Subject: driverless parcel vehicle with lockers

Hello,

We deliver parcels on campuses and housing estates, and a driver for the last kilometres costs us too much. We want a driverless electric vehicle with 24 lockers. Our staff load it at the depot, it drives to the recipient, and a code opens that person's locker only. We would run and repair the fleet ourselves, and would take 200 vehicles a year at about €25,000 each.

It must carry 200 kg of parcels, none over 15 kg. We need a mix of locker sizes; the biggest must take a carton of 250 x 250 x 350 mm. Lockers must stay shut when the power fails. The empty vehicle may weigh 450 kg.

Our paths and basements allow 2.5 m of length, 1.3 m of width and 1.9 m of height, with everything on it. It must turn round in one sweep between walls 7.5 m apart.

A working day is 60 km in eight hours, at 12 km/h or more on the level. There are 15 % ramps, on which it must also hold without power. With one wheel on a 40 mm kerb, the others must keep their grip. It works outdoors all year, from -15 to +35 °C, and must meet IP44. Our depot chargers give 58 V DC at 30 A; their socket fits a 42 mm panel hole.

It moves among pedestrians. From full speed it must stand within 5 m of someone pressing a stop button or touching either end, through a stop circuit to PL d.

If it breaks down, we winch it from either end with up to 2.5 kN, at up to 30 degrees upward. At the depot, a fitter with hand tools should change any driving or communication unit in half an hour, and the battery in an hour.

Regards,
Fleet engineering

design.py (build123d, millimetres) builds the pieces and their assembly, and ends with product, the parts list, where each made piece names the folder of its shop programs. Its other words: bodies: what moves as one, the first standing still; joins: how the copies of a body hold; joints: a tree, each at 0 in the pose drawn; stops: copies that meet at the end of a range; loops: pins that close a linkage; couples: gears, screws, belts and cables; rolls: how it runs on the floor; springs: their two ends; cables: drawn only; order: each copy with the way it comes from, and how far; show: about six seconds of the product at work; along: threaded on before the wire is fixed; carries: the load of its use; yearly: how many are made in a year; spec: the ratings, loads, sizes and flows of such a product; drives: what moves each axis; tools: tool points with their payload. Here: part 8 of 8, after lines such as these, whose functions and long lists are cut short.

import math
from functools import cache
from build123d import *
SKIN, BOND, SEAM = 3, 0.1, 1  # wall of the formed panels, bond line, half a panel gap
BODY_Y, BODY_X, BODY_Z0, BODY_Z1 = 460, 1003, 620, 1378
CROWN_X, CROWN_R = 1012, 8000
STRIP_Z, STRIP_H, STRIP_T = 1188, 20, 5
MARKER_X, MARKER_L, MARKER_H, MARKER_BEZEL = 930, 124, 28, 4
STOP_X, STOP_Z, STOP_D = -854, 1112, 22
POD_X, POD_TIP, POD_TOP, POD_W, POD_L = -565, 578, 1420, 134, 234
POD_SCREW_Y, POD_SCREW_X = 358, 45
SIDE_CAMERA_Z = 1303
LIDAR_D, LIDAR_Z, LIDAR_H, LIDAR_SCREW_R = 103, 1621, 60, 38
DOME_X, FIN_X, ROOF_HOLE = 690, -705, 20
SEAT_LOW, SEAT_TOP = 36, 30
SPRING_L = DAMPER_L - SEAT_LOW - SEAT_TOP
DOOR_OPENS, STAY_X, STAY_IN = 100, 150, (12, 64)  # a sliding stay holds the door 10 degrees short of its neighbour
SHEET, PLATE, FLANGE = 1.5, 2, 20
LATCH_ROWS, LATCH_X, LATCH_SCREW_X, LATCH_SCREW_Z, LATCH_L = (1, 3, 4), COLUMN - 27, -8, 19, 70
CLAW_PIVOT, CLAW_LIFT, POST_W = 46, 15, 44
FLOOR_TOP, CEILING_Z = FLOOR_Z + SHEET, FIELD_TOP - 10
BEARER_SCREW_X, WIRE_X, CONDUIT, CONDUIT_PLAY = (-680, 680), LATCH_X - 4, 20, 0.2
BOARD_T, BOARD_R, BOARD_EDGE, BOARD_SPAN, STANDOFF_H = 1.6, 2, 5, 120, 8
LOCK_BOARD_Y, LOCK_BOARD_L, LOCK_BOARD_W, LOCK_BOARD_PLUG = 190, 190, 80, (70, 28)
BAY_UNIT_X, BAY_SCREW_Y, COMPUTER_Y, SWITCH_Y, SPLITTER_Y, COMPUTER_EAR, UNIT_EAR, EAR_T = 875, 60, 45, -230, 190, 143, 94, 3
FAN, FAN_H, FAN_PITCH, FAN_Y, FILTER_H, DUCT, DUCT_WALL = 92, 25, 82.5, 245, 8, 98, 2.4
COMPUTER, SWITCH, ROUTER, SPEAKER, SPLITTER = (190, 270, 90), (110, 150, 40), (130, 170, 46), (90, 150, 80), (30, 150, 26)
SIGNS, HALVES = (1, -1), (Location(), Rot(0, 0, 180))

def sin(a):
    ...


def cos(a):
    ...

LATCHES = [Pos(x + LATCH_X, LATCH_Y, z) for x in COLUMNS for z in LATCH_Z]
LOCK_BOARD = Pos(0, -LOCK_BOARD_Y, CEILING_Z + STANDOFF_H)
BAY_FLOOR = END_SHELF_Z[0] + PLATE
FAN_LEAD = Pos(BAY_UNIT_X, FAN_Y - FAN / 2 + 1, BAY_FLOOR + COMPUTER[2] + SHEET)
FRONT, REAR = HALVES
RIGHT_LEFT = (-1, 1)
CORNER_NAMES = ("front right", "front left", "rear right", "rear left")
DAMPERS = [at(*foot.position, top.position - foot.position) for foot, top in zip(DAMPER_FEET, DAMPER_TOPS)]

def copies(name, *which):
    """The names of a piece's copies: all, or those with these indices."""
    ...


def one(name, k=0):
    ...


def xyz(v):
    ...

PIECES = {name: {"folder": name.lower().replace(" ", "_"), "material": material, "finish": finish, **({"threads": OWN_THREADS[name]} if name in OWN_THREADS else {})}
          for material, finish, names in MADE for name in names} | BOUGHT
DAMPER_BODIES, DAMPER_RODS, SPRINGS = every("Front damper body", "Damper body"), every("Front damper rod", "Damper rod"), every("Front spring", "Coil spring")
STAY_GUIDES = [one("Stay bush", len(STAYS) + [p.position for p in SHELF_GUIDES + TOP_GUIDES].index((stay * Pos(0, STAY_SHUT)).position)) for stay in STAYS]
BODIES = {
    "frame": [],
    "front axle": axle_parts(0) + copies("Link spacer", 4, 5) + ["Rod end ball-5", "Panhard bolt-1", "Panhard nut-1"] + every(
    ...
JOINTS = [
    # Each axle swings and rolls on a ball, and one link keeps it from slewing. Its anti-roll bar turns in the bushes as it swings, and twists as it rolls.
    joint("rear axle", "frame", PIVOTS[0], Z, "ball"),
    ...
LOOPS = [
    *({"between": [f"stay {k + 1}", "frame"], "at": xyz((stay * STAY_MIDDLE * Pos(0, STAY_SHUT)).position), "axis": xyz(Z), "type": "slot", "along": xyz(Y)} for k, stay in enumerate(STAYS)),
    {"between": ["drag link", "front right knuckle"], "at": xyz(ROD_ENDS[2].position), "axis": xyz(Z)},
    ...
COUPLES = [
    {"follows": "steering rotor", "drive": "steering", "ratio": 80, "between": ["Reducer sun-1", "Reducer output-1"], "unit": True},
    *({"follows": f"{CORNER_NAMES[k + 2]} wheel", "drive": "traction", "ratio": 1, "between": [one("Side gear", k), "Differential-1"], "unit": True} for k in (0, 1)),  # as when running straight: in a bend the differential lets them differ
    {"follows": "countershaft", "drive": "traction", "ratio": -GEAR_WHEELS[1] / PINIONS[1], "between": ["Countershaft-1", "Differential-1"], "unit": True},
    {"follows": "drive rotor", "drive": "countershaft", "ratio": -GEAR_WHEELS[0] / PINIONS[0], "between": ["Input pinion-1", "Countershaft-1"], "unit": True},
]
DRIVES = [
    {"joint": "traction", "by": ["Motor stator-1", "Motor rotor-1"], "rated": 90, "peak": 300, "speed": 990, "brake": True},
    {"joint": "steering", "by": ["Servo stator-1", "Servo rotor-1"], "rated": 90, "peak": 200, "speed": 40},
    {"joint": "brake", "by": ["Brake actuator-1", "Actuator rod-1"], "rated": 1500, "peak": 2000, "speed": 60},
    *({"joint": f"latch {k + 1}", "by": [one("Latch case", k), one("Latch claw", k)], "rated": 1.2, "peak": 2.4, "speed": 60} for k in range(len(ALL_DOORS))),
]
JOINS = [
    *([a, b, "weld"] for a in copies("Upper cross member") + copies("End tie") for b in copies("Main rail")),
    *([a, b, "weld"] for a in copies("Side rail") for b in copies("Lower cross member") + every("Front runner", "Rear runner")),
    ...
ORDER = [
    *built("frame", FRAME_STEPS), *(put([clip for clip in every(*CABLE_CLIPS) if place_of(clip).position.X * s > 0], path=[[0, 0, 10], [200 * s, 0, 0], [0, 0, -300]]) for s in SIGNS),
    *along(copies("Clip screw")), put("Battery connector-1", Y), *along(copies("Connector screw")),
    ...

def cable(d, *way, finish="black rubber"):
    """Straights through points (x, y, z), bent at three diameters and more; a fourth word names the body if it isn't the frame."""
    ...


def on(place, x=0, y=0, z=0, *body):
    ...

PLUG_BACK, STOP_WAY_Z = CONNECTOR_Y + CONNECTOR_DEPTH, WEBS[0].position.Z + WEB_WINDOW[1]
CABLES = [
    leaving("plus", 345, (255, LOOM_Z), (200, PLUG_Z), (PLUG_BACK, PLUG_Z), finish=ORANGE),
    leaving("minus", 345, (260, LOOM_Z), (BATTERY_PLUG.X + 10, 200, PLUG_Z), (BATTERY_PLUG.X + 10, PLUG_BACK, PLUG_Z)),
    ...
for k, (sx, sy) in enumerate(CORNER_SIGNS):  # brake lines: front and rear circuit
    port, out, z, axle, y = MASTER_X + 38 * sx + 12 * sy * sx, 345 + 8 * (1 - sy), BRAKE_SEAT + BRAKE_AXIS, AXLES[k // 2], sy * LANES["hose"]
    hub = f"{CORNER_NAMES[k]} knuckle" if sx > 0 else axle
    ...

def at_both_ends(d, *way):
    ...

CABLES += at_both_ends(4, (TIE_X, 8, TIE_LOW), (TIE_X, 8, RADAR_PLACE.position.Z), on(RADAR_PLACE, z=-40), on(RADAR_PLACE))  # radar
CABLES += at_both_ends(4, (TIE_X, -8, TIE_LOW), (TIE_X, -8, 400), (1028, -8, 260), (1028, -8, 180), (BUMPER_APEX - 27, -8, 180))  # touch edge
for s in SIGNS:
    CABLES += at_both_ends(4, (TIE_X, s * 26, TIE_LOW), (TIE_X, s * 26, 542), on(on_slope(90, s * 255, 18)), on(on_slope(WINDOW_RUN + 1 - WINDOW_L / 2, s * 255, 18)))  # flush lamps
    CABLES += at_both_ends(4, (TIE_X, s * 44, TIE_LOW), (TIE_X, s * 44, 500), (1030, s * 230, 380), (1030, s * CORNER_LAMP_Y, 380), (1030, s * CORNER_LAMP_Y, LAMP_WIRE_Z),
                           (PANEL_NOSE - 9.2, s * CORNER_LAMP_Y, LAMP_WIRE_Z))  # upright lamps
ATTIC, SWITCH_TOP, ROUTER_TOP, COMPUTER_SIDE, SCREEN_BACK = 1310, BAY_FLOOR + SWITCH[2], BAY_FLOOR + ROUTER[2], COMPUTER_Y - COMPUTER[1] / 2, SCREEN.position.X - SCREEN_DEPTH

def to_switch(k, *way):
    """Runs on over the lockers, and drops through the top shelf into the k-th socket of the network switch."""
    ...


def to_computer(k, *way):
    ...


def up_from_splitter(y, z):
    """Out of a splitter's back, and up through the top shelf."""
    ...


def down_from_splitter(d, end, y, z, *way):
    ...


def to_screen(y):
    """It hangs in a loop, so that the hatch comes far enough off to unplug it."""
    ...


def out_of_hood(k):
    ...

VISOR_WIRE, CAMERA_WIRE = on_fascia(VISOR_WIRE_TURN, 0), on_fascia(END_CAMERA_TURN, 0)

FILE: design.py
CABLES += [
    *at_both_ends(4, *up_from_splitter(135, STRIP_Z), (960, 0, STRIP_Z), (CROWN_X + PLATE + BOND, 0, STRIP_Z)),  # light strips
    *at_both_ends(4, *up_from_splitter(255, STRIP_Z), (MARKER_X - 30, 400, STRIP_Z), (MARKER_X - 30, BODY_Y + BOND, STRIP_Z)),  # markers
    *at_both_ends(4, *up_from_splitter(155, 1202), (930, 60, 1202), (930, -330, 1202), (MARKER_X - 30, -400, STRIP_Z), (MARKER_X - 30, -BODY_Y - BOND, STRIP_Z)),
    down_from_splitter(8, FRONT, 150, 985, (945, COMPUTER_SIDE - 34, 985), (945, COMPUTER_SIDE - 34, BAY_FLOOR + 40), (945, COMPUTER_SIDE, BAY_FLOOR + 40)),  # computer
    down_from_splitter(4, FRONT, FAN_LEAD.position.Y, BAY_FLOOR + FILTER_H + FAN_H),  # fan
    *(down_from_splitter(d, end, 127, 1010, (920, SWITCH_Y, 1010), (920, SWITCH_Y, top)) for d, end, top in ((6, FRONT, SWITCH_TOP), (4, REAR, ROUTER_TOP))),  # switch and router
    down_from_splitter(5, REAR, 150, 940, *to_screen(40)),
    down_from_splitter(4, REAR, 175, BAY_FLOOR + 40, (BAY_UNIT_X, COMPUTER_Y + SPEAKER[1] / 2, BAY_FLOOR + 40)),  # speaker
    cable(6, (910, COMPUTER_SIDE, BAY_FLOOR + 20), (910, SWITCH_Y + SWITCH[0] / 2, BAY_FLOOR + 20)),  # the switch's uplink
    cable(4, (FIN_X - 5, 0, BODY_Z1), (FIN_X - 5, 0, ATTIC - 20), (-815, 180, ATTIC - 20), (-815, 180, ROUTER_TOP)),  # cellular antenna
    cable(5, (STOP_X - 5, BODY_Y - 42, STOP_Z), *((STOP_X - 5, y, z) for y, z in ((385, STOP_Z), (335, STOP_WAY_Z), (-335, STOP_WAY_Z), (-385, STOP_Z), (42 - BODY_Y, STOP_Z)))),
    cable(8, *up_from_splitter(235, 1272), (740, 300, 1272), (-600, 300, 1272), *(on(REAR, *p) for p in up_from_splitter(235, 1272)[::-1])),
    *(cable(6, *up_from_splitter(195 + 10 * s, 1296), (300, s * 162, 1296), (s * -70, s * 162, 1296), on(half * LOCK_BOARD, *LOCK_BOARD_PLUG, BOARD_T)) for s, half in zip(RIGHT_LEFT, HALVES)),
    to_switch(0, (0, -LIDAR_SCREW_R, LIDAR_Z), (0, -LIDAR_SCREW_R, 1340)),
    to_switch(1, *out_of_hood(0), on(VISOR_WIRE, z=-40)),
    to_switch(2, *out_of_hood(1), on(REAR * VISOR_WIRE, z=-40), (-700, -100, 1330)),
    *(to_switch(3 + k, *out_of_hood(2 + k), (POD_X, s * POD_SCREW_Y, 1400), (POD_X, s * POD_SCREW_Y, 1350)) for k, s in enumerate(SIGNS)),
    to_switch(5, (-840, 210, ROUTER_TOP), (-840, 210, 1320)),
    to_switch(6, *(on(REAR, *p) for p in to_screen(-40)[::-1]), (-850, 130, 940), (-850, 130, 1340)),
    to_computer(0, (DOME_X, 0, BODY_Z1), (DOME_X, 0, ATTIC)), to_computer(1, (FIN_X + 5, 0, BODY_Z1), (FIN_X + 5, 0, ATTIC), (-500, -70, ATTIC), (740, -70, ATTIC)),
    to_computer(2, on(REAR * CAMERA_WIRE, z=PLATE + BOND), on(REAR * CAMERA_WIRE, z=-50), (-780, -40, ATTIC - 8), (600, -40, ATTIC + 8), (770, -40, ATTIC + 8)),
    *(to_computer(3 + k, (0, s * BODY_Y, SIDE_CAMERA_Z), (0, s * 395, SIDE_CAMERA_Z), (810, s * 395, SIDE_CAMERA_Z + 4)) for k, s in enumerate(RIGHT_LEFT)),
    to_computer(5, on(CAMERA_WIRE, z=PLATE + BOND), on(CAMERA_WIRE, z=-40)),
]
LATCH_PLUGS = [((k - 5.5) * 14, -26) for k in range(len(LATCHES))]  # on the lock board
for k, (latch, (x, y)) in enumerate(zip(LATCHES, LATCH_PLUGS)):  # up the conduits; each lead also carries the pull cord of its latch's hand release up under the roof
    aside, back, z = WIRE_X - LATCH_X + 2 * sin(120 * k), LATCH_L + CONDUIT / 2 + 0.5 + 2 * cos(120 * k), CEILING_Z + 36 + 5 * (k % 3) + 15 * (k // 3 in (0, 3))
    CABLES += at_both_ends(3, on(latch, aside, LATCH_L), on(latch, aside, back), (*on(latch, aside, back)[:2], z), (x, y - LOCK_BOARD_Y, z), on(LOCK_BOARD, x, y, BOARD_T))

product = {
    "name": "Autonomous delivery vehicle with 24 lockers",
    "yearly": 200,
    "pieces": PIECES,
    "bodies": BODIES,
    "joins": JOINS,
    "joints": JOINTS,
    "loops": LOOPS,
    "couples": COUPLES,
    "drives": DRIVES,
    "stops": [{"joint": f"door {k + 1}", "at": DOOR_OPENS, "between": [one("Door stay", k), guide]} for k, guide in enumerate(STAY_GUIDES)],
    "springs": [{"copy": SPRINGS[k], "from": [f"{corner} damper body", xyz((DAMPERS[k] * Pos(0, 0, SEAT_LOW)).position)],
                 "to": [f"{corner} damper rod", xyz((DAMPERS[k] * Pos(0, 0, SEAT_LOW + SPRING_L)).position)]} for k, corner in enumerate(CORNER_NAMES)],
    "rolls": {"along": [1, 0, 0], "wheels": [[f"{corner} wheel", one("Tyre", k)] for k, corner in enumerate(CORNER_NAMES)], "driven_by": "rear right wheel"},
    "tools": [{"on": "Floor-1", "at": [0, 0, FLOOR_TOP], "payload_kg": 200}],
    "carries": [{"on": ["Floor-1"], "newtons": 900}, {"on": copies("Shelf"), "newtons": 1100}],
    "cables": CABLES,
    "order": ORDER,
    "show": [{"move": {"traction": 160, "steering": 22}, "seconds": 1.3}, {"move": {"traction": 330, "steering": -22}, "seconds": 1.3},
             {"move": {"traction": 400, "steering": 0, "brake": 22}, "seconds": 0.7}, {"light": True, "seconds": 0.3},
             {"move": {"latch 10": CLAW_LIFT, "latch 5": CLAW_LIFT, "latch 3": CLAW_LIFT}, "seconds": 0.4},
             {"move": {"door 10": 90, "door 5": 80, "door 3": 70}, "seconds": 1.3}, {"move": {"door 10": 0, "door 5": 0, "door 3": 0}, "seconds": 1}],
    "spec": {"grams": 350000, "size": [2200, None, 1700], "volts": 51.2, "ip": 44,
             "loads": [{"joint": drive["joint"], "newton_metres": drive["peak"]} for drive in DRIVES[:2]]},
}
